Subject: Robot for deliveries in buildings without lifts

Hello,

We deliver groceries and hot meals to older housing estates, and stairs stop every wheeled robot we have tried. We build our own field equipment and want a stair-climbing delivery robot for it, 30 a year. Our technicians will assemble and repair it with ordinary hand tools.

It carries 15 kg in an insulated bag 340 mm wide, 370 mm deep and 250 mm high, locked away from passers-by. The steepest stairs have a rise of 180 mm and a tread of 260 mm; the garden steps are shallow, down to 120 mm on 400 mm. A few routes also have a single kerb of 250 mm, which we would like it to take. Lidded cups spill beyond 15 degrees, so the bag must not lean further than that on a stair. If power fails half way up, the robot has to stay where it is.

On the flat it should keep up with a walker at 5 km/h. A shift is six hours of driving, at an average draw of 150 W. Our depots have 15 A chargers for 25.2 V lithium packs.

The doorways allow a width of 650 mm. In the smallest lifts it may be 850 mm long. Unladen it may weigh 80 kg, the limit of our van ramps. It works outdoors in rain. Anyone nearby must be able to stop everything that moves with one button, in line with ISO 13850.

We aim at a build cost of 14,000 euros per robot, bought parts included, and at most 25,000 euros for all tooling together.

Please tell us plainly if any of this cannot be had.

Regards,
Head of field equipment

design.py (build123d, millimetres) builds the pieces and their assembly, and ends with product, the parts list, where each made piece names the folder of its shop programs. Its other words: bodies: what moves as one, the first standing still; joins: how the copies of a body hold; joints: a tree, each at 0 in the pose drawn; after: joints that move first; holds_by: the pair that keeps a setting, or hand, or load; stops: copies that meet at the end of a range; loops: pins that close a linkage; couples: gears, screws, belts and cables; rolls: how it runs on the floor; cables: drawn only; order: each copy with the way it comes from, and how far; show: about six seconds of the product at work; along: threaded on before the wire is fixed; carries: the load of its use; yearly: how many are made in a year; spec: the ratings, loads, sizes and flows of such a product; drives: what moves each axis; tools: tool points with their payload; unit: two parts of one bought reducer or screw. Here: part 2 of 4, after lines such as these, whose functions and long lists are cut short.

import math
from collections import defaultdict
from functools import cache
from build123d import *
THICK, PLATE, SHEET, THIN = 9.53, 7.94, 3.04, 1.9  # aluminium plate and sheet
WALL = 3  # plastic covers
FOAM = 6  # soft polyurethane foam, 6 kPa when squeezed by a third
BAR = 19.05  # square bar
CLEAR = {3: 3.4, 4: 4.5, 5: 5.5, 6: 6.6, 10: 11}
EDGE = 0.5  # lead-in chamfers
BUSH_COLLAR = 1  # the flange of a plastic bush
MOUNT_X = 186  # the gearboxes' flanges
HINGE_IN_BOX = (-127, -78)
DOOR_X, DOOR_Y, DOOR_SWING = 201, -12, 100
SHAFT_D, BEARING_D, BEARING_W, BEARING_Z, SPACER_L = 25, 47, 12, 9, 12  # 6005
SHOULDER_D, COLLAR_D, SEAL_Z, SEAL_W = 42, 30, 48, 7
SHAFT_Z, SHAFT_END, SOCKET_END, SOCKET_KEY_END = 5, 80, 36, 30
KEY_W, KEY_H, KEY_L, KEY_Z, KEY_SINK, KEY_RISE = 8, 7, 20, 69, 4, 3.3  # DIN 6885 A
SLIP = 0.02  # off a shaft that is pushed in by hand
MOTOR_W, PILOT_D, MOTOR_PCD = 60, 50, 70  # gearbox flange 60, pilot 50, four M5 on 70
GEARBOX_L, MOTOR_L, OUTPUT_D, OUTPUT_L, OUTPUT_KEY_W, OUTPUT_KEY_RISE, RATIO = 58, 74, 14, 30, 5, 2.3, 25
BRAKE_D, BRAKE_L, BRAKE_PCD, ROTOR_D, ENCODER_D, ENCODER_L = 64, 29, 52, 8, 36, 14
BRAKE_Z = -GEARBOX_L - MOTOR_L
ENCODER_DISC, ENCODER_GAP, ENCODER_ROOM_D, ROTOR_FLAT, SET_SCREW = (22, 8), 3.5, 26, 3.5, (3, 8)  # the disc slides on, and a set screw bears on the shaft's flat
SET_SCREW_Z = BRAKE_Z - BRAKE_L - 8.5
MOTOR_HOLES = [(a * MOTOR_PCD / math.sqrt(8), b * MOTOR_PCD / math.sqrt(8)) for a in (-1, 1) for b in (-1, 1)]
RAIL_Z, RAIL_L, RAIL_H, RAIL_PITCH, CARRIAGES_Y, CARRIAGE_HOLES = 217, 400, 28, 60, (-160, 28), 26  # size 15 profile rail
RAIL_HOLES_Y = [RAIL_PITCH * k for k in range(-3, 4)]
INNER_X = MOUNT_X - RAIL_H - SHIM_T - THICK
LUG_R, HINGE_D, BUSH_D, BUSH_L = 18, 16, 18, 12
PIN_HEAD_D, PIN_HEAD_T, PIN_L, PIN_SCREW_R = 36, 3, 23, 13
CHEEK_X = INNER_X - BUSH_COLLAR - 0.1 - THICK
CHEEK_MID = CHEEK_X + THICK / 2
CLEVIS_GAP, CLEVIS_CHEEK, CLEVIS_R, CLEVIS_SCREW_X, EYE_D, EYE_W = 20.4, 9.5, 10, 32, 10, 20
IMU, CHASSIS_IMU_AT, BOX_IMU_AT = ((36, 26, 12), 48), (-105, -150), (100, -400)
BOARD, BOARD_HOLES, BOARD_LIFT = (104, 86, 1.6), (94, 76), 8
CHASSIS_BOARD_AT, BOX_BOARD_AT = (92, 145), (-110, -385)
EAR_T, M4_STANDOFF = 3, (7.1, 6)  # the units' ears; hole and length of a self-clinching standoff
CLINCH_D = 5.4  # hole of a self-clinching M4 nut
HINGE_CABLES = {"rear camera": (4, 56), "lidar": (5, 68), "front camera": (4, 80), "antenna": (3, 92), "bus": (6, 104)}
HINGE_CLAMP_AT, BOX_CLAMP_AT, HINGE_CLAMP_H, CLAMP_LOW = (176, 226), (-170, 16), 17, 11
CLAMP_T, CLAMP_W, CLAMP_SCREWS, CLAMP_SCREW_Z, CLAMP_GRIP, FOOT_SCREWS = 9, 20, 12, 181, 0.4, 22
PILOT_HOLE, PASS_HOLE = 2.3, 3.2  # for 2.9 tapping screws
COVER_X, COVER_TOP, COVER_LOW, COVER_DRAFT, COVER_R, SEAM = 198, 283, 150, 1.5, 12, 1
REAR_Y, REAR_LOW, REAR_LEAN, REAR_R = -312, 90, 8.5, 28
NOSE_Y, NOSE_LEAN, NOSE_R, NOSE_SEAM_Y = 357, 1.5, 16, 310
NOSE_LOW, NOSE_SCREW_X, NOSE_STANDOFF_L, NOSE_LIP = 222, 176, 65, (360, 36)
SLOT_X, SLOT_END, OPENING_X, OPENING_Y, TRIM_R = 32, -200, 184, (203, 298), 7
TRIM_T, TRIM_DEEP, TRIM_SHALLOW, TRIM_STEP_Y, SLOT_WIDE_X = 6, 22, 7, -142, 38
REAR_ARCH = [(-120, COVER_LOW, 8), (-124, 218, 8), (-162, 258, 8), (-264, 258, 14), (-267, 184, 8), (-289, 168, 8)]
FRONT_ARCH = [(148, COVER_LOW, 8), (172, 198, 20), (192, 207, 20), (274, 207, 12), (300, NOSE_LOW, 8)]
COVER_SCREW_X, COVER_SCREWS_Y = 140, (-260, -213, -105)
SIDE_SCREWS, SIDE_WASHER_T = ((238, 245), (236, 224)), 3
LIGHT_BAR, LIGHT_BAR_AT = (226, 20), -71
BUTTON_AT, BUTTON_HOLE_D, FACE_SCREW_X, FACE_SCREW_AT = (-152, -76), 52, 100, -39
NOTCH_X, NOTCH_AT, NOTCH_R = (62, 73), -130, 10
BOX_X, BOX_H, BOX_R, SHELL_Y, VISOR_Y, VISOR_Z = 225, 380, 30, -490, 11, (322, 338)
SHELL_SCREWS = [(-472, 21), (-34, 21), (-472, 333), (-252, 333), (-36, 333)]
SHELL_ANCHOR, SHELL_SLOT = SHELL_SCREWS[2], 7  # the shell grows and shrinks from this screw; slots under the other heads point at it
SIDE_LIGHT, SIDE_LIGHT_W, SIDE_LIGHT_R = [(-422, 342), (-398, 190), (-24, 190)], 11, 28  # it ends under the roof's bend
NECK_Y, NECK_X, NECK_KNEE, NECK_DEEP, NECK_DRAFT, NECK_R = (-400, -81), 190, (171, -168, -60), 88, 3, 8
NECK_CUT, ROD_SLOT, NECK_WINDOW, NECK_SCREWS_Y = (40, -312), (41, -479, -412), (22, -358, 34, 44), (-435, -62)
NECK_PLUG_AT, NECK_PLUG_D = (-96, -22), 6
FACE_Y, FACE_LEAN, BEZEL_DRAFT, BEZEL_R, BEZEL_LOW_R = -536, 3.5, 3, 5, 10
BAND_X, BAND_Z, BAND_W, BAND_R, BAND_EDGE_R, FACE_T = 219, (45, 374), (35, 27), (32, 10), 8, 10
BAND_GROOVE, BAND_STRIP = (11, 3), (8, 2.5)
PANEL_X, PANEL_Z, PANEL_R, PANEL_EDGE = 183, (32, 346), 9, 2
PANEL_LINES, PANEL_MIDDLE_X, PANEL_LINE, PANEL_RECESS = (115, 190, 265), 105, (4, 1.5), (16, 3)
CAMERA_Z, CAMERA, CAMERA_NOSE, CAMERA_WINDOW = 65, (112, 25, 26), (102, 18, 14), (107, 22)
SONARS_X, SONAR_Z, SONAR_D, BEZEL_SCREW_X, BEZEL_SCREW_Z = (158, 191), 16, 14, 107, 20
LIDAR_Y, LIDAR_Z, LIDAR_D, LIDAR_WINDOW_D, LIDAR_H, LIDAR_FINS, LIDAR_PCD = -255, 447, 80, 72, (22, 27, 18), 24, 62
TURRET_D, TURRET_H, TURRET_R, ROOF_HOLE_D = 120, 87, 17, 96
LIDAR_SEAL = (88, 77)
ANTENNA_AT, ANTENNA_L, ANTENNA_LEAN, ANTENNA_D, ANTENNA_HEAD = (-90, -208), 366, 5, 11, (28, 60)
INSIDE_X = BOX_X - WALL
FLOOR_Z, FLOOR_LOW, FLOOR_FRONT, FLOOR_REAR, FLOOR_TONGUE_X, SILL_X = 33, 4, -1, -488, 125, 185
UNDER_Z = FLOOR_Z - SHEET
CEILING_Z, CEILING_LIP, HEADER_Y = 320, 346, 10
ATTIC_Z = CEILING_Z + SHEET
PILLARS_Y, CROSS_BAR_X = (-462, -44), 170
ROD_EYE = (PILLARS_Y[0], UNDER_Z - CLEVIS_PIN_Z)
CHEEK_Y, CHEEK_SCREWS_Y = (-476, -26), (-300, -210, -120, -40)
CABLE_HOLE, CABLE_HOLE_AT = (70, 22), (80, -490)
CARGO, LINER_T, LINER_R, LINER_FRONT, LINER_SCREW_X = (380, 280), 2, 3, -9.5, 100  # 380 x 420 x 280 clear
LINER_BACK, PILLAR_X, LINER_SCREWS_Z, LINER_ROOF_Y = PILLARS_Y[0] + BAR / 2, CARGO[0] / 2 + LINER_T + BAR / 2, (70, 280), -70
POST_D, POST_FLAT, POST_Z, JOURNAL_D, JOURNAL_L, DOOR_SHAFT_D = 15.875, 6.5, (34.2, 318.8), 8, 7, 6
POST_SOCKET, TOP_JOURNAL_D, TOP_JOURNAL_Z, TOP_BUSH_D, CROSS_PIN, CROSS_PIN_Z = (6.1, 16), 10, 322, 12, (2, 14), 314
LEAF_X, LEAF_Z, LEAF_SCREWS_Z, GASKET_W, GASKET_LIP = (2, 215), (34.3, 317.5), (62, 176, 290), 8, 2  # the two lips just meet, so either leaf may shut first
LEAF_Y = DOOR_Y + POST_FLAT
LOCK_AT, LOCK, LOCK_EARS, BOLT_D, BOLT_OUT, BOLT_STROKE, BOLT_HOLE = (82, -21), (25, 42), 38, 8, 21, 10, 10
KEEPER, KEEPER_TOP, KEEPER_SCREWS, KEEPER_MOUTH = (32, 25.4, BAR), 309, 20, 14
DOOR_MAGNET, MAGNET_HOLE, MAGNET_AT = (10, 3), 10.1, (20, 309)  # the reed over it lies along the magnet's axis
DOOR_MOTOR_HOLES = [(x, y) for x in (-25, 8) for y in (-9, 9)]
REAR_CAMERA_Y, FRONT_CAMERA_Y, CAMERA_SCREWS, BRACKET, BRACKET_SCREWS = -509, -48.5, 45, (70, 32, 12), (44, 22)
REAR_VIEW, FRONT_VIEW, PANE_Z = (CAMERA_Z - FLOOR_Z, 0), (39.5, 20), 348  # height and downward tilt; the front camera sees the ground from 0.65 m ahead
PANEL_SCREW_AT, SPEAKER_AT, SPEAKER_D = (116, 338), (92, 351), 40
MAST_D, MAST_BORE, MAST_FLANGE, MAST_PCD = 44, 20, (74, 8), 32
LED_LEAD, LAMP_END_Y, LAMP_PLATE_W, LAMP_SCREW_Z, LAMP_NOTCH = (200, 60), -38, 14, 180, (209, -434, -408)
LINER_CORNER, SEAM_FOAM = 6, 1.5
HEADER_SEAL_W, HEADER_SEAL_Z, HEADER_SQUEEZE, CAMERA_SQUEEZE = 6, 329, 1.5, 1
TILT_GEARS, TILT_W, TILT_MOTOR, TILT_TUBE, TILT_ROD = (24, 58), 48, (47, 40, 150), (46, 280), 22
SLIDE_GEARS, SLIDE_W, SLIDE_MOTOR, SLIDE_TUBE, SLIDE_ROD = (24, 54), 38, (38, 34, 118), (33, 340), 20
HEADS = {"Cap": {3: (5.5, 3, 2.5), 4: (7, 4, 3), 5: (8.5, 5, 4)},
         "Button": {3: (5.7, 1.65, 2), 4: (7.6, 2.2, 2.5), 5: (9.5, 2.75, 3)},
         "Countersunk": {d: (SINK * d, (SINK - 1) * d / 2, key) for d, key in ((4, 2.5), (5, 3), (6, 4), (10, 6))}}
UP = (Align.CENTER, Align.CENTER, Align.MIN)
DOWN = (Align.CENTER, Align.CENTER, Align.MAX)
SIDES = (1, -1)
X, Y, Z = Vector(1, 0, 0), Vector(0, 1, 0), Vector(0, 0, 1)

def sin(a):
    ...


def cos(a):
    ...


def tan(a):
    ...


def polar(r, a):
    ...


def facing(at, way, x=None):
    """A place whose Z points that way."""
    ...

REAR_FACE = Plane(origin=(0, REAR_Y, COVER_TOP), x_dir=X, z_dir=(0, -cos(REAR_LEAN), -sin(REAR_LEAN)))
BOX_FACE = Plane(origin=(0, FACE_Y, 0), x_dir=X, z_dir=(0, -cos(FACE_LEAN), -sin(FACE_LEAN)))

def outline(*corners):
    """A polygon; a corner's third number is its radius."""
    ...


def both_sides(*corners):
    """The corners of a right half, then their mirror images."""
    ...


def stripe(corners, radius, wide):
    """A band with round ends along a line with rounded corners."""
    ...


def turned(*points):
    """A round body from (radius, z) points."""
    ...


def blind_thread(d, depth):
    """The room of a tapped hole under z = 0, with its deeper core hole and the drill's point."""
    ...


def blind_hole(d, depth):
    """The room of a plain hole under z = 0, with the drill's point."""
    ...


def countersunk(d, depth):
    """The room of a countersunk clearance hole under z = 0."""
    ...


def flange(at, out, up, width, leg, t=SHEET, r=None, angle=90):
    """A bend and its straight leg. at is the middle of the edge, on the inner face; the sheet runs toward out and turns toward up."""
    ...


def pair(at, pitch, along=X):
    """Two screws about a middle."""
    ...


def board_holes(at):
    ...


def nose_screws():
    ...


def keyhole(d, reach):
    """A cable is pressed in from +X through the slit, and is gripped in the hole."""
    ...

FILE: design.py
@cache
def make_hinge_clamp():
    """A comb for the cables to the box; its origin is in the middle of its foot."""
    tip, foot = min(x for _, x in HINGE_CABLES.values()) - 8 - INNER_X, FOOT_SCREWS / 2 + 5
    with BuildPart() as comb:
        with BuildSketch(Plane.XY.offset(-CLAMP_LOW)):
            add(outline((0, foot), (-CLAMP_T, foot), (-CLAMP_T, CLAMP_T / 2, 4), (tip, CLAMP_T / 2), (tip, -CLAMP_T / 2), (-CLAMP_T, -CLAMP_T / 2, 4), (-CLAMP_T, -foot), (0, -foot)))
        extrude(amount=HINGE_CLAMP_H)
        with BuildSketch(Plane.XZ):
            for d, x in HINGE_CABLES.values():
                with Locations(Location((x - INNER_X, 0), 90)):
                    add(keyhole(d, HINGE_CLAMP_H))
        extrude(amount=CLAMP_T, both=True, mode=Mode.SUBTRACT)
        with Locations(*[facing(p, -X) for p in pair((0, 0), FOOT_SCREWS, Y)]):
            Cylinder(PILOT_HOLE / 2, 7.5, align=UP, mode=Mode.SUBTRACT)
    return comb.part


# ---- Chassis covers

def cover_side(z, wall=0):
    """How far out the covers' side lies at this height."""
    return COVER_X - wall + (COVER_TOP - z) * tan(COVER_DRAFT)


def cover_body(end, lean, radius, start, low, wall=0):
    """A chassis cover as a solid, or with wall its inside: open at start, rounded at its far end, which leans out by lean."""
    way, top = math.copysign(1, end), COVER_TOP - wall
    face = lambda z: end + way * ((COVER_TOP - z) * tan(lean) - wall / cos(lean))
    with BuildPart() as body:
        with BuildSketch(Plane.YZ):
            add(outline((start, low), (start, top), (face(top), top, radius - wall), (face(low), low)))
        extrude(amount=BOX_X, both=True)
        with BuildSketch(Plane.XZ):
            add(outline(*both_sides((cover_side(low - 9, wall), low - 9), (cover_side(top + 9, wall), top + 9))))
        extrude(amount=2 * abs(end), both=True, mode=Mode.INTERSECT)
        fillet([e for e in body.edges() if abs(e.center().X) > MOUNT_X and e.center().Z > low + 1 and way * (e.center().Y - start) > 1], COVER_R - wall)
    return body.part


def rear_body(start=-SEAM, low=REAR_LOW, wall=0):
    return cover_body(REAR_Y, -REAR_LEAN, REAR_R, start, low, wall)


def front_body(start=SEAM, low=COVER_LOW, wall=0):
    return cover_body(NOSE_Y, NOSE_LEAN, NOSE_R, start, low, wall)


def rear_arch():
    """What is cut from the rear cover's sides, in Y and Z."""
    (y, z, _), low = REAR_ARCH[-1], 10
    return outline(*REAR_ARCH, (y + (z - low) * tan(REAR_LEAN), low), (80, low), (80, COVER_TOP + 30), (-SEAM, COVER_TOP + 30), (-SEAM, COVER_LOW))


def slot_edge(out, end):
    """The right edge of the rear cover's slot, this far out; it widens toward the seam."""
    step = SLOT_WIDE_X - SLOT_X
    return [(SLOT_X + out, SLOT_END - out, TRIM_R + out), (SLOT_X + out, TRIM_STEP_Y - step - out), (SLOT_WIDE_X + out, TRIM_STEP_Y - out, TRIM_R), (SLOT_WIDE_X + out, end)]


def rear_slot():
    """What is cut from the rear cover's deck."""
    return outline(*both_sides(*slot_edge(0, -SEAM), (BOX_X, -SEAM), (BOX_X, 80)))


def rear_openings():
    """What is cut from the rear cover's face."""
    low = (REAR_LOW - COVER_TOP) / cos(REAR_LEAN)
    with BuildSketch() as cuts:
        add(outline(*both_sides((NOTCH_X[0], NOTCH_AT, NOTCH_R), (NOTCH_X[1], low, NOTCH_R), (BOX_X, low), (BOX_X, low - 40))))
        with Locations((0, LIGHT_BAR_AT)):
            SlotOverall(*LIGHT_BAR)
        with Locations(BUTTON_AT):
            Circle(BUTTON_HOLE_D / 2)
    return cuts.sketch


@cache
def make_rear_cover():
    with BuildPart() as cover:
        add(rear_body(low=REAR_LOW - 10))
        add(rear_body(5, REAR_LOW - 15, WALL), mode=Mode.SUBTRACT)
        with BuildSketch(Plane.YZ):
            add(rear_arch())
        extrude(amount=BOX_X, both=True, mode=Mode.SUBTRACT)
        with BuildSketch(Plane.XY.offset(COVER_TOP)):
            add(rear_slot())
        extrude(amount=-2 * WALL, mode=Mode.SUBTRACT)
        with BuildSketch(REAR_FACE):
            add(rear_openings())
        extrude(amount=COVER_R, both=True, mode=Mode.SUBTRACT)
        with Locations(*[(s * COVER_SCREW_X, y, COVER_TOP) for s in SIDES for y in COVER_SCREWS_Y], *[REAR_FACE.location * Pos(s * FACE_SCREW_X, FACE_SCREW_AT) for s in SIDES]):
            Hole(CLEAR[4] / 2, 2 * WALL)
    return cover.part


def front_arch():
    """What is cut from the front cover's sides, in Y and Z."""
    far, low = NOSE_Y + 40, COVER_LOW - 30
    return outline(*FRONT_ARCH, (far, NOSE_LOW), (far, low), (FRONT_ARCH[0][0] - 30, low), (FRONT_ARCH[0][0] - 30, COVER_LOW))


def front_opening():
    """What is cut from the front cover's deck: the cylinder's slot, and the opening that the neck dips into."""
    back, front = OPENING_Y
    return outline(*both_sides((SLOT_X, -20), (SLOT_X, back, 2), (OPENING_X, back, TRIM_R), (OPENING_X, front, TRIM_R)))


@cache
def make_front_cover():
    with BuildPart() as cover:
        add(front_body())
        add(front_body(-5, COVER_LOW - 5, WALL), mode=Mode.SUBTRACT)
        split(bisect_by=Plane.XZ.offset(-NOSE_SEAM_Y))
        with BuildSketch(Plane.YZ):
            add(front_arch())
        extrude(amount=BOX_X, both=True, mode=Mode.SUBTRACT)
        with BuildSketch(Plane.XY.offset(COVER_TOP)):
            add(front_opening())
        extrude(amount=-2 * WALL, mode=Mode.SUBTRACT)
        with Locations(*[facing((s * COVER_X, y, z), X * s) for s in SIDES for y, z in SIDE_SCREWS]):
            Hole(CLEAR[4] / 2, 2 * WALL)
    return cover.part


def nose_face(z):
    return NOSE_Y + (COVER_TOP - z) * tan(NOSE_LEAN)


@cache
def make_nose_cap():
    """It comes off forward by two screws, with the box in place."""
    with BuildPart() as cap:
        add(front_body(NOSE_SEAM_Y + SEAM, NOSE_LOW))
        add(front_body(NOSE_SEAM_Y - 5, NOSE_LOW - 5, WALL), mode=Mode.SUBTRACT)
        with Locations(*[facing((x, nose_face(z), z), Y) for x, z in nose_screws()]):
            Hole(CLEAR[4] / 2, 2 * WALL)
    return cap.part


@cache
def make_nose_lip():
    """Bonded under the cap's edge, it shuts the seam over the electrics and carries the front cover's cross strip."""
    with BuildPart() as lip:
        with BuildSketch():
            RectangleRounded(*NOSE_LIP, 3, align=(Align.CENTER, Align.MIN))
        extrude(amount=-WALL)
    return lip.part


@cache
def make_slot_trim():
    """The wall of the rear cover's slot, bonded under its edge."""
    x, end = SLOT_WIDE_X + TRIM_T, -SEAM - 1
    with BuildPart() as trim:
        with BuildSketch():
            add(outline(*both_sides(*slot_edge(TRIM_T, end), *slot_edge(0, end)[::-1])))
        extrude(amount=-TRIM_DEEP)
        with Locations((0, TRIM_STEP_Y, -TRIM_SHALLOW)):
            Box(3 * x, -SLOT_END, TRIM_DEEP, align=(Align.CENTER, Align.MIN, Align.MAX), mode=Mode.SUBTRACT)
    return trim.part


@cache
def make_light_bar():
    with BuildPart() as bar:
        with BuildSketch():
            SlotOverall(LIGHT_BAR[0] - 0.2, LIGHT_BAR[1] - 0.2)
        extrude(amount=-WALL)
    return bar.part


# ---- Box

@cache
def make_hinge_pin():
    """It is pushed in by hand, and one screw holds its flange to the cheek."""
    r = (HINGE_D - SLIP) / 2
    with BuildPart() as pin:
        add(turned((0, -PIN_HEAD_T), (PIN_HEAD_D / 2, -PIN_HEAD_T), (PIN_HEAD_D / 2, 0), (r, 0), (r, PIN_L - 2 * EDGE), (r - 2 * EDGE, PIN_L), (0, PIN_L)))
        with Locations((0, PIN_SCREW_R)):
            Hole(CLEAR[4] / 2)
    return pin.part


@cache
def make_cheek():
    """One of the two beams under the box's floor, with the eye of the hinge."""
    (y, z), (back, front) = HINGE_IN_BOX, CHEEK_Y
    with BuildPart() as cheek:
        with BuildSketch(Plane.YZ):
            add(outline((back, UNDER_Z), (back, WALL, 3), (NECK_Y[0] + 4, WALL, 30), (y - 33, z + 27, 12), (y - 12, z - LUG_R, LUG_R - 2), (y + 12, z - LUG_R, LUG_R - 2),
                        (NECK_Y[1] - 10, WALL, 5), (front, WALL, 3), (front, UNDER_Z)))
            with Locations((y, z)):
                Circle(HINGE_D / 2, mode=Mode.SUBTRACT)
            with Locations((y, z + PIN_SCREW_R)):
                Circle(4 / 2, mode=Mode.SUBTRACT)
            with Locations(*pair(BOX_CLAMP_AT, FOOT_SCREWS)):
                Circle(PASS_HOLE / 2, mode=Mode.SUBTRACT)
        extrude(amount=THICK / 2, both=True)
        with Locations((0, ROD_EYE[0], UNDER_Z)):
            add(blind_thread(5, 15), mode=Mode.SUBTRACT)
        with Locations(*[(0, y, UNDER_Z) for y in CHEEK_SCREWS_Y]):
            add(blind_thread(4, 11), mode=Mode.SUBTRACT)
        with Locations(*[facing((0, y, WALL), -Z) for y in NECK_SCREWS_Y]):
            add(blind_thread(4, 9), mode=Mode.SUBTRACT)
    return cheek.part


def neck_body(wall=0, deep=NECK_DEEP):
    """The tapered cover under the box as a solid, or with wall its inside."""
    (back, front), (knee_x, knee_y, knee_z), top = NECK_Y, NECK_KNEE, 12
    lean = (deep + knee_z) * tan(NECK_DRAFT)
    rise = lambda low, high: high + (high - low) * top / -knee_z
    with BuildPart() as body:
        with BuildSketch(Plane.YZ):
            add(outline((rise(knee_y, back), top), (knee_y, knee_z, NECK_R + 4), (knee_y + lean, -deep), (front - deep * tan(NECK_DRAFT), -deep), (front + top * tan(NECK_DRAFT), top)))
            if wall:
                offset(amount=-wall, kind=Kind.INTERSECTION)
        extrude(amount=BOX_X, both=True)
        with BuildSketch(Plane.XZ):
            add(outline(*both_sides((knee_x - lean - 5 * tan(NECK_DRAFT), -deep - 5), (knee_x, knee_z, 3 * NECK_R), (knee_x + (NECK_X - knee_x) * (2 * top - knee_z) / -knee_z, 2 * top))))
            if wall:
                offset(amount=-wall, kind=Kind.INTERSECTION)
        extrude(amount=2 * back, both=True, mode=Mode.INTERSECT)
        fillet([e for e in body.edges() if abs(e.center().X) > CHEEK_X and e.bounding_box().size.Z > 0.1], NECK_R - wall)
    return body.part


def neck_openings():
    """What is cut from the neck, seen from below: room for the cylinder's motor and rod, and a small window."""
    with BuildSketch() as cuts:
        add(outline(*both_sides((NECK_CUT[0], NECK_CUT[1], TRIM_R), (NECK_CUT[0], HINGE_IN_BOX[0], TRIM_R))))
        add(outline(*both_sides((ROD_SLOT[0], ROD_SLOT[1], TRIM_R), (ROD_SLOT[0], ROD_SLOT[2], TRIM_R))))
        with Locations(NECK_WINDOW[:2]):
            RectangleRounded(*NECK_WINDOW[2:], TRIM_R)
    return cuts.sketch


def neck_plugs():
    """Places on the neck's two slanted sides."""
    (y, z), (knee_x, _, knee_z) = NECK_PLUG_AT, NECK_KNEE
    slope = (NECK_X - knee_x) / -knee_z
    return [facing((s * (NECK_X + slope * z), y, z), (s, 0, -slope)) for s in SIDES]


@cache
def make_neck_cover():
    with BuildPart() as neck:
        add(neck_body(0, NECK_DEEP + 10))
        with Locations((0, SHELL_Y / 2, WALL)):
            Box(2 * INSIDE_X - 1, -SHELL_Y - 2, WALL, align=DOWN)
            Box(2 * INSIDE_X - 1, -SHELL_Y - 2, WALL + NECK_DEEP, align=DOWN, mode=Mode.INTERSECT)
        add(neck_body(WALL, NECK_DEEP + 10), mode=Mode.SUBTRACT)
        extrude(neck_openings(), amount=NECK_DEEP + 1, both=True, mode=Mode.SUBTRACT)
        with Locations(*[(s * CHEEK_MID, y) for s in SIDES for y in NECK_SCREWS_Y]):
            Hole(CLEAR[4] / 2, 2 * WALL)
        with Locations(*neck_plugs()):
            Hole(NECK_PLUG_D / 2, WALL + 0.5)
    return neck.part


def tongue_y(z, angle):
    """Where the bend begins whose leg lies against the inside of the bezel; z is the sheet's outer face there."""
    return FACE_Y - z * tan(FACE_LEAN) + WALL / cos(FACE_LEAN) + 2 * SHEET * tan(angle / 2)


def locks():
    return pair((0, LOCK_AT[1]), 2 * LOCK_AT[0])


def bracket_screws(y, way):
    return pair((0, y - way * BRACKET_SCREWS[1]), BRACKET_SCREWS[0])


@cache
def make_box_floor():
    x, sill, angle = INSIDE_X - 2 * SHEET, FLOOR_FRONT - 2 * SHEET, 90 + FACE_LEAN
    back, leg = tongue_y(FLOOR_Z, angle), UNDER_Z - SHEET - FLOOR_LOW
    with BuildPart() as floor:
        with BuildSketch(Plane.XY.offset(UNDER_Z)):
            add(outline(*both_sides((FLOOR_TONGUE_X, back), (FLOOR_TONGUE_X, FLOOR_REAR, 6), (x, FLOOR_REAR), (x, FLOOR_FRONT), (SILL_X + 4, FLOOR_FRONT),
                                    (SILL_X + 4, sill - 3, 1.5), (SILL_X, sill - 3, 1.5), (SILL_X, sill))))
            with Locations(*pair((0, DOOR_Y), 2 * DOOR_X)):
                Circle(10 / 2, mode=Mode.SUBTRACT)  # the doors' bushes
            with Locations(*[(s * PILLAR_X, y) for s in SIDES for y in PILLARS_Y], *[(s * x, ROD_EYE[0]) for s in SIDES for x in (CHEEK_MID, CLEVIS_SCREW_X)]):
                Circle(CLEAR[5] / 2, mode=Mode.SUBTRACT)
            with Locations(*bracket_screws(REAR_CAMERA_Y, -1)):
                Circle(CLINCH_D / 2, mode=Mode.SUBTRACT)
            with Locations(CABLE_HOLE_AT):
                SlotOverall(*CABLE_HOLE, mode=Mode.SUBTRACT)
        extrude(amount=SHEET)
        for s in SIDES:
            add(flange((s * x, (FLOOR_REAR + FLOOR_FRONT) / 2, UNDER_Z), X * s, -Z, FLOOR_FRONT - FLOOR_REAR, leg))
        add(flange((0, sill, UNDER_Z), Y, -Z, 2 * SILL_X, leg))
        add(flange((0, back, UNDER_Z), -Y, -Z, 2 * FLOOR_TONGUE_X, leg - 4, angle=angle))
        with Locations(*[facing((0, y, z), X) for y, z in SHELL_SCREWS if z < FLOOR_Z]):
            Hole(CLINCH_D / 2)
        with Locations(*[BOX_FACE.location * Pos(s * BEZEL_SCREW_X, BEZEL_SCREW_Z) for s in SIDES]):
            Hole(CLINCH_D / 2, 3 * WALL)
        with Locations(*[(s * CHEEK_MID, y, FLOOR_Z) for s in SIDES for y in CHEEK_SCREWS_Y]):
            add(countersunk(4, SHEET), mode=Mode.SUBTRACT)
    return floor.part


@cache
def make_cross_bar():
    with BuildPart() as bar:
        Box(2 * CROSS_BAR_X, BAR, BAR, align=UP)
        with Locations(*pair((0, 0), 2 * CHEEK_MID)):
            Hole(CLEAR[5] / 2)
        with Locations(*pair((0, 0), 2 * CLEVIS_SCREW_X)):
            Hole(5 / 2)
        with Locations(*[facing((s * LINER_SCREW_X, 0, BAR / 2), Y) for s in SIDES]):
            Hole(4 / 2)
    return bar.part


@cache
def make_pillar():
    high = CEILING_Z - FLOOR_Z
    with BuildPart() as pillar:
        Box(BAR, BAR, high, align=UP)
        with Locations(facing((0, 0, 0), -Z), (0, 0, high)):
            add(blind_thread(5, 15), mode=Mode.SUBTRACT)
        for d, z in ((3, LAMP_SCREW_Z), *[(4, z) for z in LINER_SCREWS_Z]):
            with Locations(facing((0, 0, z - FLOOR_Z), X)):
                Hole(d / 2)
    return pillar.part


@cache
def make_ceiling():
    """The attic's floor; its front flange is the header over the doors."""
    x, front, angle, inside = INSIDE_X - 2 * SHEET, HEADER_Y - 2 * SHEET, 90 - FACE_LEAN, INSIDE_X - 0.5
    back, root, top = tongue_y(CEILING_Z, angle), ATTIC_Z + SHEET, BOX_H - WALL - 0.5
    header, (notch_x, notch_back, notch_front) = Plane.XZ.offset(-HEADER_Y), LAMP_NOTCH
    with BuildPart() as ceiling:
        with BuildSketch(Plane.XY.offset(CEILING_Z)):
            add(outline(*both_sides((FLOOR_TONGUE_X, back), (FLOOR_TONGUE_X, FLOOR_REAR, 6), (x, FLOOR_REAR), (x, notch_back), (notch_x, notch_back, 2), (notch_x, notch_front, 2),
                                    (x, notch_front), (x, front - 4), (x - 4, front - 4, 2), (x - 4, front))))
            with Locations(*[(s * PILLAR_X, y) for s in SIDES for y in PILLARS_Y], *[Vector(0, LIDAR_Y) + polar(MAST_PCD / 2, 45 + 90 * k) for k in range(4)]):
                Circle(CLEAR[5] / 2, mode=Mode.SUBTRACT)
            with Locations(*pair((0, DOOR_Y), 2 * DOOR_X)):
                Circle(TOP_BUSH_D / 2, mode=Mode.SUBTRACT)  # the doors' upper bushes
            with Locations(*[(s * (DOOR_X + a), DOOR_Y + b) for s in SIDES for a, b in DOOR_MOTOR_HOLES]):
                Circle(CLEAR[3] / 2, mode=Mode.SUBTRACT)
            with Locations(*bracket_screws(FRONT_CAMERA_Y, 1), *pair(BOX_IMU_AT, IMU[1]), *[p for at in locks() for p in pair(at, LOCK_EARS)]):
                Circle(CLINCH_D / 2, mode=Mode.SUBTRACT)
            with Locations(*locks()):
                Circle(BOLT_HOLE / 2, mode=Mode.SUBTRACT)
            with Locations(*pair((0, LINER_ROOF_Y), 2 * LINER_SCREW_X)):
                Circle(M4_STANDOFF[0] / 2, mode=Mode.SUBTRACT)  # for self-clinching M4 standoffs
            with Locations(*board_holes(BOX_BOARD_AT)):
                Circle(4.2 / 2, mode=Mode.SUBTRACT)  # for self-clinching M3 standoffs
            with Locations(CABLE_HOLE_AT):
                SlotOverall(*CABLE_HOLE, mode=Mode.SUBTRACT)
        extrude(amount=SHEET)
        for s in SIDES:
            for start, end in ((FLOOR_REAR, notch_back), (notch_front, front - 4)):  # the side lamp rises between them
                add(flange((s * x, (start + end) / 2, ATTIC_Z), X * s, Z, end - start, CEILING_LIP - root))
        add(flange((0, back, ATTIC_Z), -Y, Z, 2 * FLOOR_TONGUE_X, CEILING_LIP - root + 2, angle=angle))
        add(flange((0, front, ATTIC_Z), Y, Z, 2 * x - 8, 4))
        with BuildSketch(header):
            add(outline(*both_sides((inside, root + 2), (inside, top, BOX_R - WALL))))
            with Locations((0, PANE_Z)):
                SlotOverall(*CAMERA_WINDOW, mode=Mode.SUBTRACT)
            with Locations(SPEAKER_AT), GridLocations(7, 1, 4, 1):
                SlotOverall(20, 3.5, rotation=90, mode=Mode.SUBTRACT)
        extrude(amount=SHEET)
        with Locations(*[facing((0, y, z), X) for y, z in SHELL_SCREWS if z > FLOOR_Z]):
            Hole(CLINCH_D / 2)
        with Locations(*[BOX_FACE.location * Pos(s * PANEL_SCREW_AT[0], PANEL_SCREW_AT[1]) for s in SIDES]):
            Hole(CLEAR[3] / 2, 3 * WALL)
    return ceiling.part


def liner_screws():
    return [facing((s * CARGO[0] / 2, PILLARS_Y[1], z), X * -s) for s in SIDES for z in LINER_SCREWS_Z]


@cache
def make_liner():
    (wide, high), back = CARGO, LINER_BACK + LINER_T
    middle, x, z = FLOOR_Z + LINER_T + high / 2, wide / 2 - LINER_R, high / 2 - LINER_R
    wing, behind = LINER_FRONT - back - LINER_CORNER, (Align.CENTER, Align.MAX, Align.CENTER)
    with BuildPart() as liner:
        with BuildSketch(Plane.XZ.offset(-back)), Locations((0, middle)):
            Rectangle(2 * x, 2 * z - 2)
            Rectangle(2 * x - 2, 2 * z)
        extrude(amount=LINER_T)
        for s in SIDES:
            add(flange((s * x, back, middle), X * s, Y, 2 * z - 2, LINER_FRONT - back - LINER_R, LINER_T, LINER_R))
            add(flange((0, back, middle + s * z), Z * s, Y, 2 * x - 2, LINER_FRONT - back - LINER_R, LINER_T, LINER_R))
            with Locations((s * (wide + LINER_T) / 2, LINER_FRONT, middle)):
                Box(LINER_T, wing, high - 0.4, align=behind)
            with Locations((0, LINER_FRONT, middle + s * (high + LINER_T) / 2)):
                Box(wide - 0.4, wing, LINER_T, align=behind)
        with Locations(*[p + Z * (middle + high / 2 + LINER_T) for p in locks()]):
            Hole(BOLT_HOLE / 2, LINER_T)
        with Locations(*[facing((s * LINER_SCREW_X, back, FLOOR_Z + BAR / 2), Y) for s in SIDES]):
            Hole(CLEAR[4] / 2, 2 * LINER_T)
        with Locations(*liner_screws(), *[facing((s * LINER_SCREW_X, LINER_ROOF_Y, middle + high / 2), -Z) for s in SIDES]):
            Hole(CLEAR[4] / 2, 2 * LINER_T)
    return liner.part


@cache
def make_liner_weld():
    """The hot-air weld in one corner of the liner, which also fills the relief at its rear end; Z runs forward along the corner's inside."""
    reach = LINER_CORNER - LINER_T
    with BuildPart() as bead:
        with BuildSketch():
            add(outline((-0.2, -0.2), (LINER_T, -0.2), (LINER_T, LINER_T, LINER_T), (-0.2, LINER_T)))
        extrude(amount=LINER_FRONT - LINER_BACK - LINER_T)
        with BuildSketch():
            add(outline((-reach, -reach), (LINER_T, -reach), (LINER_T, LINER_T, LINER_T), (-reach, LINER_T)))
        extrude(amount=-LINER_T)
        with BuildSketch():
            add(outline((0, 0), (0, -reach), (LINER_T, -reach), (LINER_T, LINER_T, LINER_T), (-reach, LINER_T), (-reach, 0)))
        extrude(amount=LINER_CORNER)
    return bead.part


def camera_seat(high, tilt):
    """The middle of a camera's back on its bracket."""
    return facing((0, high * tan(tilt), high), (0, cos(tilt), -sin(tilt)), X)

def camera_bracket(high, tilt):
    """Its origin is where the face that bears the camera meets the floor; the camera looks along Y and down by tilt."""
    (wide, foot, over), angle = BRACKET, 90 - tilt
    setback = 2 * SHEET * tan(angle / 2)
    with BuildPart() as bracket:
        with BuildSketch():
            add(outline(*both_sides((wide / 2, -foot, 4), (wide / 2, -setback))))
            with Locations(*bracket_screws(0, 1)):
                Circle(CLEAR[4] / 2, mode=Mode.SUBTRACT)
        extrude(amount=SHEET)
        add(flange((0, -setback, SHEET), Y, Z, wide, high / cos(tilt) + over - setback, angle=angle))
        with Locations(*[camera_seat(high, tilt) * Pos(p) for p in pair((0, 0), CAMERA_SCREWS)]):
            Hole(CLEAR[3] / 2, 2 * SHEET)
    return bracket.part


@cache
def make_camera_bracket():
    return camera_bracket(*REAR_VIEW)


@cache
def make_front_camera_bracket():
    return camera_bracket(*FRONT_VIEW)


@cache
def make_camera_pane():
    with BuildPart() as pane:
        with BuildSketch():
            SlotOverall(CAMERA_WINDOW[0] - 0.2, CAMERA_WINDOW[1] - 0.2)
        extrude(amount=-WALL)
    return pane.part


@cache
def make_lidar_mast():
    high, (wide, thick), r = LIDAR_Z - ATTIC_Z, MAST_FLANGE, MAST_D / 2
    with BuildPart() as mast:
        add(turned((MAST_BORE / 2, 0), (r - EDGE, 0), (r, EDGE), (r, high - thick), (wide / 2, high - thick), (wide / 2, high - EDGE), (wide / 2 - EDGE, high), (MAST_BORE / 2, high)))
        with PolarLocations(LIDAR_PCD / 2, 4, 45):
            Hole(CLEAR[4] / 2)
        with Locations(*[facing(polar(MAST_PCD / 2, 45 + 90 * k), -Z) for k in range(4)]):
            add(blind_thread(5, 11), mode=Mode.SUBTRACT)
        with Locations(facing((0, 0, 32), -Y)):
            Cylinder(16 / 2, r + 1, align=UP, mode=Mode.SUBTRACT)  # the lidar's cable and its plug come out here
    return mast.part


def side_light(wide):
    return stripe(SIDE_LIGHT, SIDE_LIGHT_R, wide)


@cache
def make_box_shell():
    with BuildPart() as shell:
        with BuildSketch(Plane.XZ.offset(-VISOR_Y)):
            add(outline(*both_sides((BOX_X, 0), (BOX_X, BOX_H, BOX_R))))
            add(outline(*both_sides((INSIDE_X, -1), (INSIDE_X, BOX_H - WALL, BOX_R - WALL))), mode=Mode.SUBTRACT)
        extrude(amount=VISOR_Y - SHELL_Y)
        with BuildSketch(Plane.YZ):
            add(outline((0, -1), (0, VISOR_Z[0]), (VISOR_Y, VISOR_Z[1]), (2 * VISOR_Y, VISOR_Z[1]), (2 * VISOR_Y, -1)))
            add(side_light(SIDE_LIGHT_W))
            with Locations(SHELL_ANCHOR):
                Circle(CLEAR[4] / 2)
            for y, z in (at for at in SHELL_SCREWS if at != SHELL_ANCHOR):
                with Locations((y, z)):
                    SlotOverall(SHELL_SLOT, CLEAR[4], rotation=math.degrees(math.atan2(z - SHELL_ANCHOR[1], y - SHELL_ANCHOR[0])))
        extrude(amount=BOX_X, both=True, mode=Mode.SUBTRACT)
        with BuildSketch(Plane.XY.offset(BOX_H)):
            with Locations((0, LIDAR_Y)):
                Circle(ROOF_HOLE_D / 2)
            with Locations(ANTENNA_AT):
                Circle(12.3 / 2)
        extrude(amount=-WALL, mode=Mode.SUBTRACT)
    return shell.part


@cache
def make_side_light():
    with BuildPart() as light:
        with BuildSketch(Plane.YZ):
            add(side_light(SIDE_LIGHT_W - 0.2))
        extrude(amount=WALL / 2, both=True)
    return light.part


def lamp_track(wide):
    """The way of the lamp strip behind both legs of a side light."""
    return stripe([*SIDE_LIGHT[:2], (LAMP_END_Y, SIDE_LIGHT[-1][1])], SIDE_LIGHT_R, wide)


@cache
def make_lamp_plate():
    """It carries a side lamp from pillar to pillar and up into the attic."""
    back, front, low, top = PILLARS_Y[0] - 8, LAMP_END_Y, LAMP_SCREW_Z - 6, SIDE_LIGHT[-1][1] + LAMP_PLATE_W / 2
    with BuildPart() as plate:
        with BuildSketch(Plane.YZ):
            add(outline((back, low, 3), (front + LAMP_PLATE_W / 2, low, 3), (front + LAMP_PLATE_W / 2, top, 3), (back, top, 3)))
            add(lamp_track(LAMP_PLATE_W - 2))
            with Locations(*[(y, LAMP_SCREW_Z) for y in PILLARS_Y]):
                Circle(CLEAR[3] / 2, mode=Mode.SUBTRACT)
        extrude(amount=THIN / 2, both=True)
    return plate.part


@cache
def make_seam_gasket():
    """It lies on the bezel's rim, and the shell's rear edge squeezes it by a third."""
    with BuildPart() as gasket:
        with BuildSketch(Plane.XZ):
            add(outline(*both_sides((BOX_X, BEZEL_LOW_R), (BOX_X, BOX_H, BOX_R))))
            add(outline(*both_sides((INSIDE_X, 0), (INSIDE_X, BOX_H - WALL, BOX_R - WALL))), mode=Mode.SUBTRACT)
        extrude(amount=-SEAM_FOAM)
    return gasket.part


@cache
def make_header_seal():
    """It lies on the back of the header, and the shell's roof and sides squeeze its edge."""
    band = lambda out, low: outline(*both_sides((INSIDE_X + out, low), (INSIDE_X + out, BOX_H - WALL + out, BOX_R - WALL + out)))
    with BuildPart() as seal:
        with BuildSketch(Plane.XZ):
            add(band(HEADER_SQUEEZE, HEADER_SEAL_Z))
            add(band(HEADER_SQUEEZE - HEADER_SEAL_W, 0), mode=Mode.SUBTRACT)
        extrude(amount=FOAM)
    return seal.part


@cache
def make_camera_seal():
    """It lines the bezel's window, and the nose of the rear camera squeezes it."""
    with BuildPart() as seal:
        with BuildSketch(Plane.XZ):
            SlotOverall(*CAMERA_WINDOW)
            SlotOverall(*[size - 2 * CAMERA_SQUEEZE for size in CAMERA_NOSE[:2]], mode=Mode.SUBTRACT)
        extrude(amount=-WALL)
    return seal.part


@cache
def make_turret():
    r, hole = TURRET_D / 2, LIDAR_D / 2 + 1
    with BuildPart() as turret:
        add(turned((r, 0), (r, TURRET_H, TURRET_R), (hole, TURRET_H), (hole, TURRET_H - WALL), (r - WALL, TURRET_H - WALL, TURRET_R - WALL), (r - WALL, r - ROOF_HOLE_D / 2 + WALL),
                   (ROOF_HOLE_D / 2 - WALL, WALL), (ROOF_HOLE_D / 2 - WALL, -WALL), (ROOF_HOLE_D / 2 - 0.8, -WALL), (ROOF_HOLE_D / 2 - 0.3, -WALL + EDGE), (ROOF_HOLE_D / 2 - 0.3, 0)))
        seat, top = LIDAR_SEAL[0] / 2, TURRET_H - WALL
        add(turned((seat, top - FOAM - 1), (seat + 2, top - FOAM - 1), (seat + 2, top + 1), (seat, top + 1)))  # the seal's collar
    return turret.part


@cache
def make_lidar_seal():
    with BuildPart() as seal:
        Cylinder(LIDAR_SEAL[0] / 2, FOAM, align=DOWN)
        Hole(LIDAR_SEAL[1] / 2)
    return seal.part


def bezel_body(wall=0, past=0):
    """The box's rear end as a solid, or with wall its inside; past draws it on beyond its rim."""
    grow, rim = past * tan(BEZEL_DRAFT) - wall, Plane.XZ.offset(SEAM - SHELL_Y - past)
    with BuildPart() as body:
        with BuildSketch(rim):
            add(outline(*both_sides((BOX_X + grow, -grow, BEZEL_LOW_R + grow), (BOX_X + grow, BOX_H + grow, BOX_R + grow))))
        extrude(amount=75 + past)
        draft(body.faces() - body.faces().filter_by(rim), rim, BEZEL_DRAFT)
        split(bisect_by=BOX_FACE.offset(-wall), keep=Keep.BOTTOM)
        fillet(body.faces().filter_by(BOX_FACE)[0].edges(), BEZEL_R - wall)
    return body.part


def bezel_holes():
    """Place on the face, and diameter."""
    return [((s * x, z), d) for s in SIDES for x, z, d in [*[(x, SONAR_Z, SONAR_D) for x in SONARS_X], (BEZEL_SCREW_X, BEZEL_SCREW_Z, CLEAR[4]), (*PANEL_SCREW_AT, CLEAR[3])]] + [(LED_LEAD, 6)]


def camera_window():
    with BuildSketch() as window:
        with Locations((0, CAMERA_Z)):
            SlotOverall(*CAMERA_WINDOW)
    return window.sketch


@cache
def make_bezel():
    with BuildPart() as bezel:
        add(bezel_body())
        add(bezel_body(WALL, 2), mode=Mode.SUBTRACT)
        with BuildSketch(Plane.XZ.offset(-FACE_Y)):
            add(camera_window())
        extrude(amount=FACE_T, both=True, mode=Mode.SUBTRACT)
        for at, d in bezel_holes():
            with Locations(BOX_FACE.location * Pos(*at)):
                Hole(d / 2, WALL + 0.5)
    return bezel.part


def panel_outline():
    return outline(*both_sides(*[(PANEL_X, z, PANEL_R) for z in PANEL_Z]))


def panel_recesses():
    """The sunk strips at the top and the foot of the rear panel."""
    with BuildSketch() as strips:
        with Locations(*[(0, z) for z in PANEL_Z]):
            RectangleRounded(2 * PANEL_MIDDLE_X, 2 * PANEL_RECESS[0], TRIM_R)
    return strips.sketch


def panel_lines():
    with BuildSketch() as lines:
        with Locations(*[(0, z) for z in PANEL_LINES]):
            SlotOverall(2 * PANEL_MIDDLE_X, PANEL_LINE[0])
    return lines.sketch


@cache
def make_rear_panel():
    with BuildPart() as panel:
        extrude(panel_outline(), amount=FACE_T)
        chamfer(panel.edges().group_by(Axis.Z)[-1], PANEL_EDGE)
        extrude(camera_window(), amount=FACE_T, mode=Mode.SUBTRACT)
        for shape, deep in ((panel_recesses(), PANEL_RECESS[1]), (panel_lines(), PANEL_LINE[1])):
            with BuildSketch(Plane.XY.offset(FACE_T)):
                add(shape)
            extrude(amount=-deep, mode=Mode.SUBTRACT)
        with Locations(*pair((0, PANEL_SCREW_AT[1]), 2 * PANEL_SCREW_AT[0])):
            add(blind_hole(PILOT_HOLE, 8), rotation=(180, 0, 0), mode=Mode.SUBTRACT)  # pilot holes
    return panel.part


def band_outline():
    (low, top), (side, crown) = BAND_Z, BAND_W
    return outline(*both_sides((BAND_X, top, BAND_R[0]), (BAND_X, low), (BAND_X - side, low), (BAND_X - side, top - crown, BAND_R[1])))


def band_track(wide):
    """The way of the lamp strip in the back of the band."""
    x, low, top = LED_LEAD[0], LED_LEAD[1] - 4, BAND_Z[1] - BAND_W[1] / 2 - 2
    return stripe(both_sides((x, low), (x, top)), 20, wide)


@cache
def make_light_band():
    with BuildPart() as band:
        extrude(band_outline(), amount=FACE_T)
        rim = band.edges().group_by(Axis.Z)[-1]
        fillet([e for e in rim if abs(e.center().X) > BAND_X - BAND_R[0] / 2 and e.center().Y > BAND_Z[0] + 1 or e.center().Y > BAND_Z[1] - 1], BAND_EDGE_R)
        extrude(band_track(BAND_GROOVE[0]), amount=BAND_GROOVE[1], mode=Mode.SUBTRACT)
    return band.part


@cache
def make_door_post():
    (low, top), r, journal, upper, socket, end = POST_Z, POST_D / 2, JOURNAL_D / 2 - SLIP, TOP_JOURNAL_D / 2 - SLIP, POST_SOCKET[0] / 2, TOP_JOURNAL_Z
    with BuildPart() as post:
        add(turned((0, low - JOURNAL_L), (journal - EDGE, low - JOURNAL_L), (journal, low - JOURNAL_L + EDGE), (journal, low), (r, low), (r, top),
                   (upper, top), (upper, end - EDGE), (upper - EDGE, end), (socket, end), (socket, end - POST_SOCKET[1]), (0, end - POST_SOCKET[1])))
        with Locations((0, POST_FLAT, 0)):
            Box(POST_D, POST_D, top, align=(Align.CENTER, Align.MIN, Align.MIN), mode=Mode.SUBTRACT)
        with Locations(*[facing((0, 0, z), Y) for z in LEAF_SCREWS_Z]):
            Hole(4 / 2)
        with Locations(facing((0, 0, CROSS_PIN_Z), Y)):
            Hole(CROSS_PIN[0] / 2)
    return post.part


@cache
def make_door_leaf():
    with BuildPart() as leaf:
        with BuildSketch(Plane.XZ):
            add(outline((LEAF_X[0], LEAF_Z[0], 2), (LEAF_X[1], LEAF_Z[0], 4), (LEAF_X[1], LEAF_Z[1], 4), (LEAF_X[0], LEAF_Z[1], 2)))
            with Locations(*[(DOOR_X, z) for z in LEAF_SCREWS_Z], *pair((LOCK_AT[0], KEEPER_TOP - BAR / 2), KEEPER_SCREWS)):
                Circle(CLEAR[4] / 2, mode=Mode.SUBTRACT)
            with Locations(MAGNET_AT):
                Circle(MAGNET_HOLE / 2, mode=Mode.SUBTRACT)
        extrude(amount=SHEET / 2, both=True)
    return leaf.part


@cache
def make_door_gasket():
    lip, x, (low, top) = LEAF_X[0] - GASKET_LIP, CARGO[0] / 2 + LINER_T, (FLOOR_Z + 0.4, LEAF_Z[1])
    with BuildPart() as gasket:
        with BuildSketch(Plane.XZ):
            add(outline((lip, low), (x, low), (x, top), (lip, top)))
            add(outline(*[(a, b, 2) for a, b in ((LEAF_X[0] + GASKET_W, low + GASKET_W), (x - GASKET_W, low + GASKET_W), (x - GASKET_W, top - GASKET_W),
                                                 (LEAF_X[0] + GASKET_W, top - GASKET_W))]), mode=Mode.SUBTRACT)
        extrude(amount=FOAM / 2, both=True)
    return gasket.part


@cache
def make_keeper():
    """The block behind a leaf that the lock's bolt drops into; its origin is on the leaf."""
    with BuildPart() as keeper:
        Box(*KEEPER, align=(Align.CENTER, Align.MAX, Align.CENTER))
        with Locations((0, LOCK_AT[1] - LEAF_Y, BAR / 2)):
            CounterSinkHole(BOLT_HOLE / 2, KEEPER_MOUTH / 2, counter_sink_angle=90)
        with Locations(*[facing(p, Y) for p in pair((0, 0), KEEPER_SCREWS)]):
            add(blind_thread(4, 9), mode=Mode.SUBTRACT)
    return keeper.part


@cache
def make_drive_board():
    with BuildPart() as board:
        with BuildSketch():
            Rectangle(*BOARD[:2])
            with Locations(*board_holes((0, 0))):
                Circle(3.2 / 2, mode=Mode.SUBTRACT)
        extrude(amount=BOARD[2])
    return board.part


# ---- Bought: screws, rings and bearings

def ring(outside, inside, high, low=0):
    return turned((inside / 2, low), (outside / 2, low), (outside / 2, low + high), (inside / 2, low + high))


def hex_socket(key, top, deep):
    with BuildPart() as room:
        with BuildSketch(Plane.XY.offset(top)):
            RegularPolygon(key / 2, 6, major_radius=False)
        extrude(amount=-deep)
    return room.part


@cache
def make_screw(kind, d, length):
    wide, high, key = HEADS[kind][d]
    r, rim, tip = d / 2, wide / 2, 0.1 * d
    head = {"Cap": [(r, 0), (rim, 0), (rim, high - tip), (rim - tip, high), (0, high)],
            "Button": [(r, 0), (rim, 0), (rim, 0.15 * high), (0.85 * rim, 0.6 * high), (0.45 * rim, high), (0, high)],
            "Countersunk": [(r, -high), (rim, 0), (0, 0)]}[kind]
    with BuildPart() as screw:
        add(turned((0, -length), (r - tip, -length), (r, tip - length), *head))
        add(hex_socket(key, head[-1][1], 0.55 * high), mode=Mode.SUBTRACT)
    return screw.part


@cache
def make_set_screw(d, length):
    r, tip = d / 2, 0.12 * d
    with BuildPart() as screw:
        add(turned((0, -length), (r - tip, -length), (r, tip - length), (r, 0), (0, 0)))
        add(hex_socket(d / 2, 0, d), mode=Mode.SUBTRACT)
    return screw.part


@cache
def make_shoulder_screw(d, length, thread, thread_length, wide, high):
    with BuildPart() as screw:
        add(turned((0, -thread_length), (thread / 2 - EDGE, -thread_length), (thread / 2, EDGE - thread_length), (thread / 2, 0), ((d - SLIP) / 2, 0), ((d - SLIP) / 2, length),
                   (wide / 2, length), (wide / 2, length + high - EDGE), (wide / 2 - EDGE, length + high), (0, length + high)))
        add(hex_socket(d / 2, length + high, 0.6 * high), mode=Mode.SUBTRACT)
    return screw.part


@cache
def make_dowel(d, length):
    r, tip = d / 2, 0.1 * d
    return turned((0, 0), (r - tip, 0), (r, tip), (r, length - tip), (r - tip, length), (0, length))


@cache
def make_spring_pin():
    d, length = CROSS_PIN
    with BuildPart() as pin:
        add(ring(d, 0.6 * d, length, -length))
        Box(0.12 * d, d, length, align=(Align.CENTER, Align.MAX, Align.MAX), mode=Mode.SUBTRACT)
    return pin.part


@cache
def make_neck_plug():
    r = NECK_PLUG_D / 2
    return turned((0, 0), (r - 1, 0), (r - 1, -7), (r - 0.5, -7), (r + 0.3, -WALL - 0.3), (r + 0.3, -WALL), (r - 0.05, -WALL), (r - 0.05, 0), (4.25, 0), (4.25, 0.6), (2.5, 1.6), (0, 1.6))


@cache
def make_tapping_screw(length):
    return turned((0, -length), (0.3, -length), (1.45, 2.3 - length), (1.45, 0), (2.75, 0), (2.75, 1.4), (1.8, 2.4), (0, 2.4))


@cache
def make_thumb_screw():
    with BuildPart() as screw:
        add(turned((0, -12), (2, -12), (2.5, -11.5), (2.5, 0), (10, 0), (10, 4), (0, 4)))
        with PolarLocations(10, 36):
            Box(0.6, 0.6, 8, rotation=(0, 0, 45), mode=Mode.SUBTRACT)
    return screw.part


@cache
def make_hexagon(d, flats, high):
    """A nut or a standoff."""
    with BuildPart() as nut:
        with BuildSketch():
            RegularPolygon(flats / 2, 6, major_radius=False)
        extrude(amount=high)
        Hole(d / 2)
    return nut.part


@cache
def make_clinch_nut():
    return turned((2, -0.9), (CLINCH_D / 2, -0.9), (CLINCH_D / 2, 0), (3.95, 0), (3.95, 2), (2, 2))


@cache
def make_grommet():
    """An oval grommet for 3 mm sheet; z = 0 is the middle of the sheet."""
    long, wide = CABLE_HOLE
    with BuildPart() as grommet:
        with BuildSketch():
            SlotOverall(long + 4, wide + 4)
            SlotOverall(long - 6, wide - 6, mode=Mode.SUBTRACT)
        extrude(amount=SHEET / 2 + 2, both=True)
        with BuildSketch():
            SlotOverall(long + 6, wide + 6)
            SlotOverall(long, wide, mode=Mode.SUBTRACT)
        extrude(amount=SHEET / 2, both=True, mode=Mode.SUBTRACT)
    return grommet.part


@cache
def make_ring(outside, inside, high, low=0):
    return ring(outside, inside, high, low)


@cache
def make_pad(d, top, high):
    return turned((0, 0), (d / 2, 0), (top / 2, high), (0, high))


@cache
def make_bush(bore, outside, length, collar):
    top, end = BUSH_COLLAR, BUSH_COLLAR - length
    return turned((bore / 2, top), (collar / 2, top), (collar / 2, 0), (outside / 2, 0), (outside / 2, end + 0.8), (outside / 2 - EDGE, end), (bore / 2, end))


@cache
def make_inner_ring():
    return ring(32, SHAFT_D, BEARING_W)


@cache
def make_outer_ring():
    r, rim = BEARING_D / 2, BEARING_D / 2 - 3
    return turned((16.1, 0.3), (rim, 0.3), (rim, 0), (r, 0), (r, BEARING_W), (rim, BEARING_W), (rim, BEARING_W - 0.3), (16.1, BEARING_W - 0.3))


@cache
def make_circlip(groove, thick, wide):
    """wide is the ring's width: outward from a shaft's groove, and negative in a bore."""
    r, lug = groove / 2, groove / 2 + 0.75 * wide
    with BuildPart() as clip:
        with BuildSketch():
            with Locations((0, 0.2 * wide)):
                Circle(r + 0.8 * wide if wide > 0 else r + 0.8 * -wide)
            if wide < 0:
                with Locations((0, 0.2 * wide)):
                    Circle(r + 0.8 * wide, mode=Mode.SUBTRACT)
            with Locations(*pair((0, -lug), 2.4 * wide)):
                Circle(0.7 * abs(wide))
                Circle(0.3 * abs(wide), mode=Mode.SUBTRACT)
            Circle(r, mode=Mode.SUBTRACT if wide > 0 else Mode.INTERSECT)
            Rectangle(1.2 * abs(wide), groove, align=(Align.CENTER, Align.MAX), mode=Mode.SUBTRACT)
        extrude(amount=thick)
    return clip.part


@cache
def make_shaft_seal():
    """Its closed side is at z = 0; its rubber rim is 0.2 over the bore."""
    r, seat = COLLAR_D / 2, BEARING_D / 2 + 0.1
    return turned((r, 0.3), (r + 1.5, 0), (seat - EDGE, 0), (seat, EDGE), (seat, SEAL_W - EDGE), (seat - EDGE, SEAL_W), (seat - 2, SEAL_W), (seat - 2, 2), (r + 2.2, 2),
                  (r + 2.5, SEAL_W - EDGE), (r + 1.5, SEAL_W - EDGE), (r, 5), (r + 1.4, 1.6), (r, 0.7))


@cache
def make_key():
    with BuildPart() as key:
        with BuildSketch():
            SlotOverall(KEY_L, KEY_W)
        extrude(amount=KEY_H)
    return key.part


# ---- Bought: drives and guides, all but the tilt cylinder

BRAKE_HOLES = [polar(BRAKE_PCD / 2, -90 + 120 * k) for k in range(3)]
CARRIER_Z, PINION_D, MAGNET_D = -22, 12, 30


@cache
def make_gearbox():
    with BuildPart() as case:
        Box(MOTOR_W, MOTOR_W, GEARBOX_L, align=DOWN)
        chamfer(case.edges().filter_by(Axis.Z), 2)
        Cylinder((PILOT_D - SLIP) / 2, 3, align=UP)
        Hole(OUTPUT_D / 2 + 0.05)
        with Locations((0, 0, -12)):
            Cylinder(20.1, -CARRIER_Z - 11.5, align=DOWN, mode=Mode.SUBTRACT)
        with Locations(*MOTOR_HOLES):
            Cylinder(5 / 2, 11, align=DOWN, mode=Mode.SUBTRACT)
    return case.part


@cache
def make_gearbox_output():
    r, end = (OUTPUT_D - SLIP) / 2, OUTPUT_L + 3
    with BuildPart() as output:
        add(turned((0, CARRIER_Z + 7), (PINION_D / 2 + 0.3, CARRIER_Z + 7), (PINION_D / 2 + 0.3, CARRIER_Z), (20, CARRIER_Z), (20, -12.1), (r, -12.1), (r, end - EDGE), (r - EDGE, end), (0, end)))
        with BuildSketch(Plane.YZ), Locations((0, SOCKET_KEY_END - 12)):
            SlotOverall(20, OUTPUT_KEY_W, rotation=90)
        extrude(amount=OUTPUT_D / 2 + 2)
    return output.part


@cache
def make_wheel_motor():
    with BuildPart() as case:
        with Locations((0, 0, BRAKE_Z)):
            Box(MOTOR_W, MOTOR_W, MOTOR_L, align=UP)
        chamfer(case.edges().filter_by(Axis.Z), 7)
        Hole(ROTOR_D / 2 + 0.05)
        with Locations((0, 0, BRAKE_Z + MOTOR_L / 2)):
            Cylinder(MAGNET_D / 2 + 0.5, MOTOR_L - 24, mode=Mode.SUBTRACT)
        with Locations(*[p + Z * BRAKE_Z for p in BRAKE_HOLES]):
            Cylinder(3 / 2, 8, align=UP, mode=Mode.SUBTRACT)
    return case.part


@cache
def make_motor_rotor():
    r, end, top = ROTOR_D / 2, BRAKE_Z - BRAKE_L - ENCODER_L + 3, CARRIER_Z + 6.5
    with BuildPart() as rotor:
        add(turned((0, end), (r - EDGE, end), (r, end + EDGE), (r, 1 - GEARBOX_L), (PINION_D / 2, 1 - GEARBOX_L), (PINION_D / 2, top), (0, top)))
        with Locations((0, 0, BRAKE_Z + MOTOR_L / 2)):
            Cylinder(MAGNET_D / 2, MOTOR_L - 24.2)
        with Locations((0, 0, BRAKE_Z - 5)):
            Box(2, r + 0.8, 8, align=(Align.CENTER, Align.MAX, Align.CENTER))  # the brake's key
        with Locations((0, ROTOR_FLAT, BRAKE_Z - BRAKE_L - ENCODER_GAP)):
            Box(ROTOR_D, r, ENCODER_L, align=(Align.CENTER, Align.MIN, Align.MAX), mode=Mode.SUBTRACT)  # the flat for the encoder's disc
    return rotor.part


@cache
def make_brake():
    """Coil and armature, with a shroud round the disc; like the disc and the encoder it is drawn in the wheel's axes."""
    with BuildPart() as brake:
        add(ring(BRAKE_D, 15, BRAKE_L - 5, BRAKE_Z - BRAKE_L))
        add(ring(BRAKE_D, 46, 5, BRAKE_Z - 5))
        with Locations(*[p + Z * BRAKE_Z for p in BRAKE_HOLES]):
            Hole(3.2 / 2)
    return brake.part


@cache
def make_brake_disc():
    with BuildPart() as disc:
        add(ring(44, ROTOR_D, 5, BRAKE_Z - 5))
        add(ring(14, ROTOR_D, 10, BRAKE_Z - 10))
        with Locations((0, 0, BRAKE_Z - 5)):
            Box(2, ROTOR_D / 2 + 1, 10, align=(Align.CENTER, Align.MAX, Align.CENTER), mode=Mode.SUBTRACT)
    return disc.part


@cache
def make_encoder():
    """The reading head: a potted cap that goes on over its disc."""
    face, room = BRAKE_Z - BRAKE_L, ENCODER_ROOM_D / 2
    with BuildPart() as encoder:
        add(turned((0, face - ENCODER_L), (ENCODER_D / 2, face - ENCODER_L), (ENCODER_D / 2, face - 1), (BRAKE_D / 2, face - 1), (BRAKE_D / 2, face), (room, face),
                   (room, face - ENCODER_L + 2), (0, face - ENCODER_L + 2)))
        with Locations(*[p + Z * face for p in BRAKE_HOLES]):
            Hole(3.2 / 2)
    return encoder.part


@cache
def make_encoder_disc():
    d, high = ENCODER_DISC
    with BuildPart() as disc:
        add(ring(d, ROTOR_D + SLIP, high, BRAKE_Z - BRAKE_L - ENCODER_GAP - high))
        with Locations(facing((0, 0, SET_SCREW_Z), Y)):
            Cylinder(SET_SCREW[0] / 2, d, align=UP, mode=Mode.SUBTRACT)
    return disc.part


def rail_section(play):
    w, waist, h = 7.5 + play, 5.5 + play, 15 + play
    return outline(*both_sides((w, -play), (w, 6.75), (waist, 8.7), (waist, 10.2), (w, 12), (w, h - 0.75), (w - 0.75, h)))


@cache
def make_rail():
    with BuildPart() as rail:
        extrude(Plane.YZ * rail_section(0), amount=RAIL_L / 2, both=True)
        with Locations(*[(x, 0, 15) for x in RAIL_HOLES_Y]):
            CounterBoreHole(CLEAR[4] / 2, 7.5 / 2, 5.3)
    return rail.part


@cache
def make_carriage():
    with BuildPart() as carriage:
        with Locations((0, 0, 4.3)):
            Box(39.4, 34, RAIL_H - 4.3, align=UP)
            Box(61.4, 33, RAIL_H - 5.5, align=UP)
        extrude(Plane.YZ * rail_section(0.05), amount=31, both=True, mode=Mode.SUBTRACT)
        with Locations((0, 0, RAIL_H)), GridLocations(CARRIAGE_HOLES, CARRIAGE_HOLES, 2, 2):
            Cylinder(4 / 2, 5, align=DOWN, mode=Mode.SUBTRACT)
    return carriage.part


def eye(reach):
    """A cylinder's eye, its pin along X, with a shank that runs along Z as far as reach."""
    with BuildPart() as lug:
        with BuildSketch(Plane.YZ):
            Circle(EYE_W / 2)
            with Locations((0, reach / 2)):
                Rectangle(EYE_W, abs(reach))
            Circle(EYE_D / 2 + 0.03, mode=Mode.SUBTRACT)
        extrude(amount=EYE_W / 2, both=True)
    return lug.part


@cache
def make_tilt_cylinder():
    (low, high), (square, end) = TILT_GEARS, TILT_TUBE
    with BuildPart() as case:
        add(eye(low))
        with BuildSketch(Plane.XY.offset(low)):
            add(outline(*both_sides((TILT_W / 2, -TILT_W / 2, 6), (TILT_W / 2, TILT_MOTOR[0] + 22, 20))))
        extrude(amount=high - low)
        with BuildSketch(Plane.XY.offset(high)):
            RectangleRounded(square, square, 6)
            with PolarLocations(square / 2, 4), GridLocations(1, 16, 1, 2):
                Rectangle(6, 4, mode=Mode.SUBTRACT)  # slots for the end switches
        extrude(amount=end - high - 22)
        with BuildSketch(Plane.XY.offset(end - 22)):
            RectangleRounded(TILT_W, TILT_W, 6)
        extrude(amount=16)
        with Locations((0, 0, end)):
            Cylinder(TILT_ROD / 2 + 6, 6, align=DOWN)
            Cylinder(TILT_ROD / 2 + 0.05, end - high, align=DOWN, mode=Mode.SUBTRACT)
    return case.part


@cache
def make_cylinder_motor(d, length):
    return turned((0, 0), (d / 2, 0), (d / 2, length, 4), (0, length))


@cache
def make_rod(d, length):
    """Its origin is in its eye."""
    with BuildPart() as rod:
        add(eye(-16))
        with Locations((0, 0, -16)):
            Cylinder(d / 2, length - 16, align=DOWN)
    return rod.part


@cache
def make_slide_cylinder():
    (low, high), (tube, end) = SLIDE_GEARS, SLIDE_TUBE
    with BuildPart() as case:
        add(eye(low))
        with BuildSketch(Plane.XY.offset(low)):
            SlotCenterPoint((-SLIDE_MOTOR[0] / 2, 0), (0, 0), SLIDE_W)
        extrude(amount=high - low)
        add(ring(tube, SLIDE_ROD + 0.1, end - high, high))
        add(ring(tube + 3, tube, 14, end - 14))
    return case.part
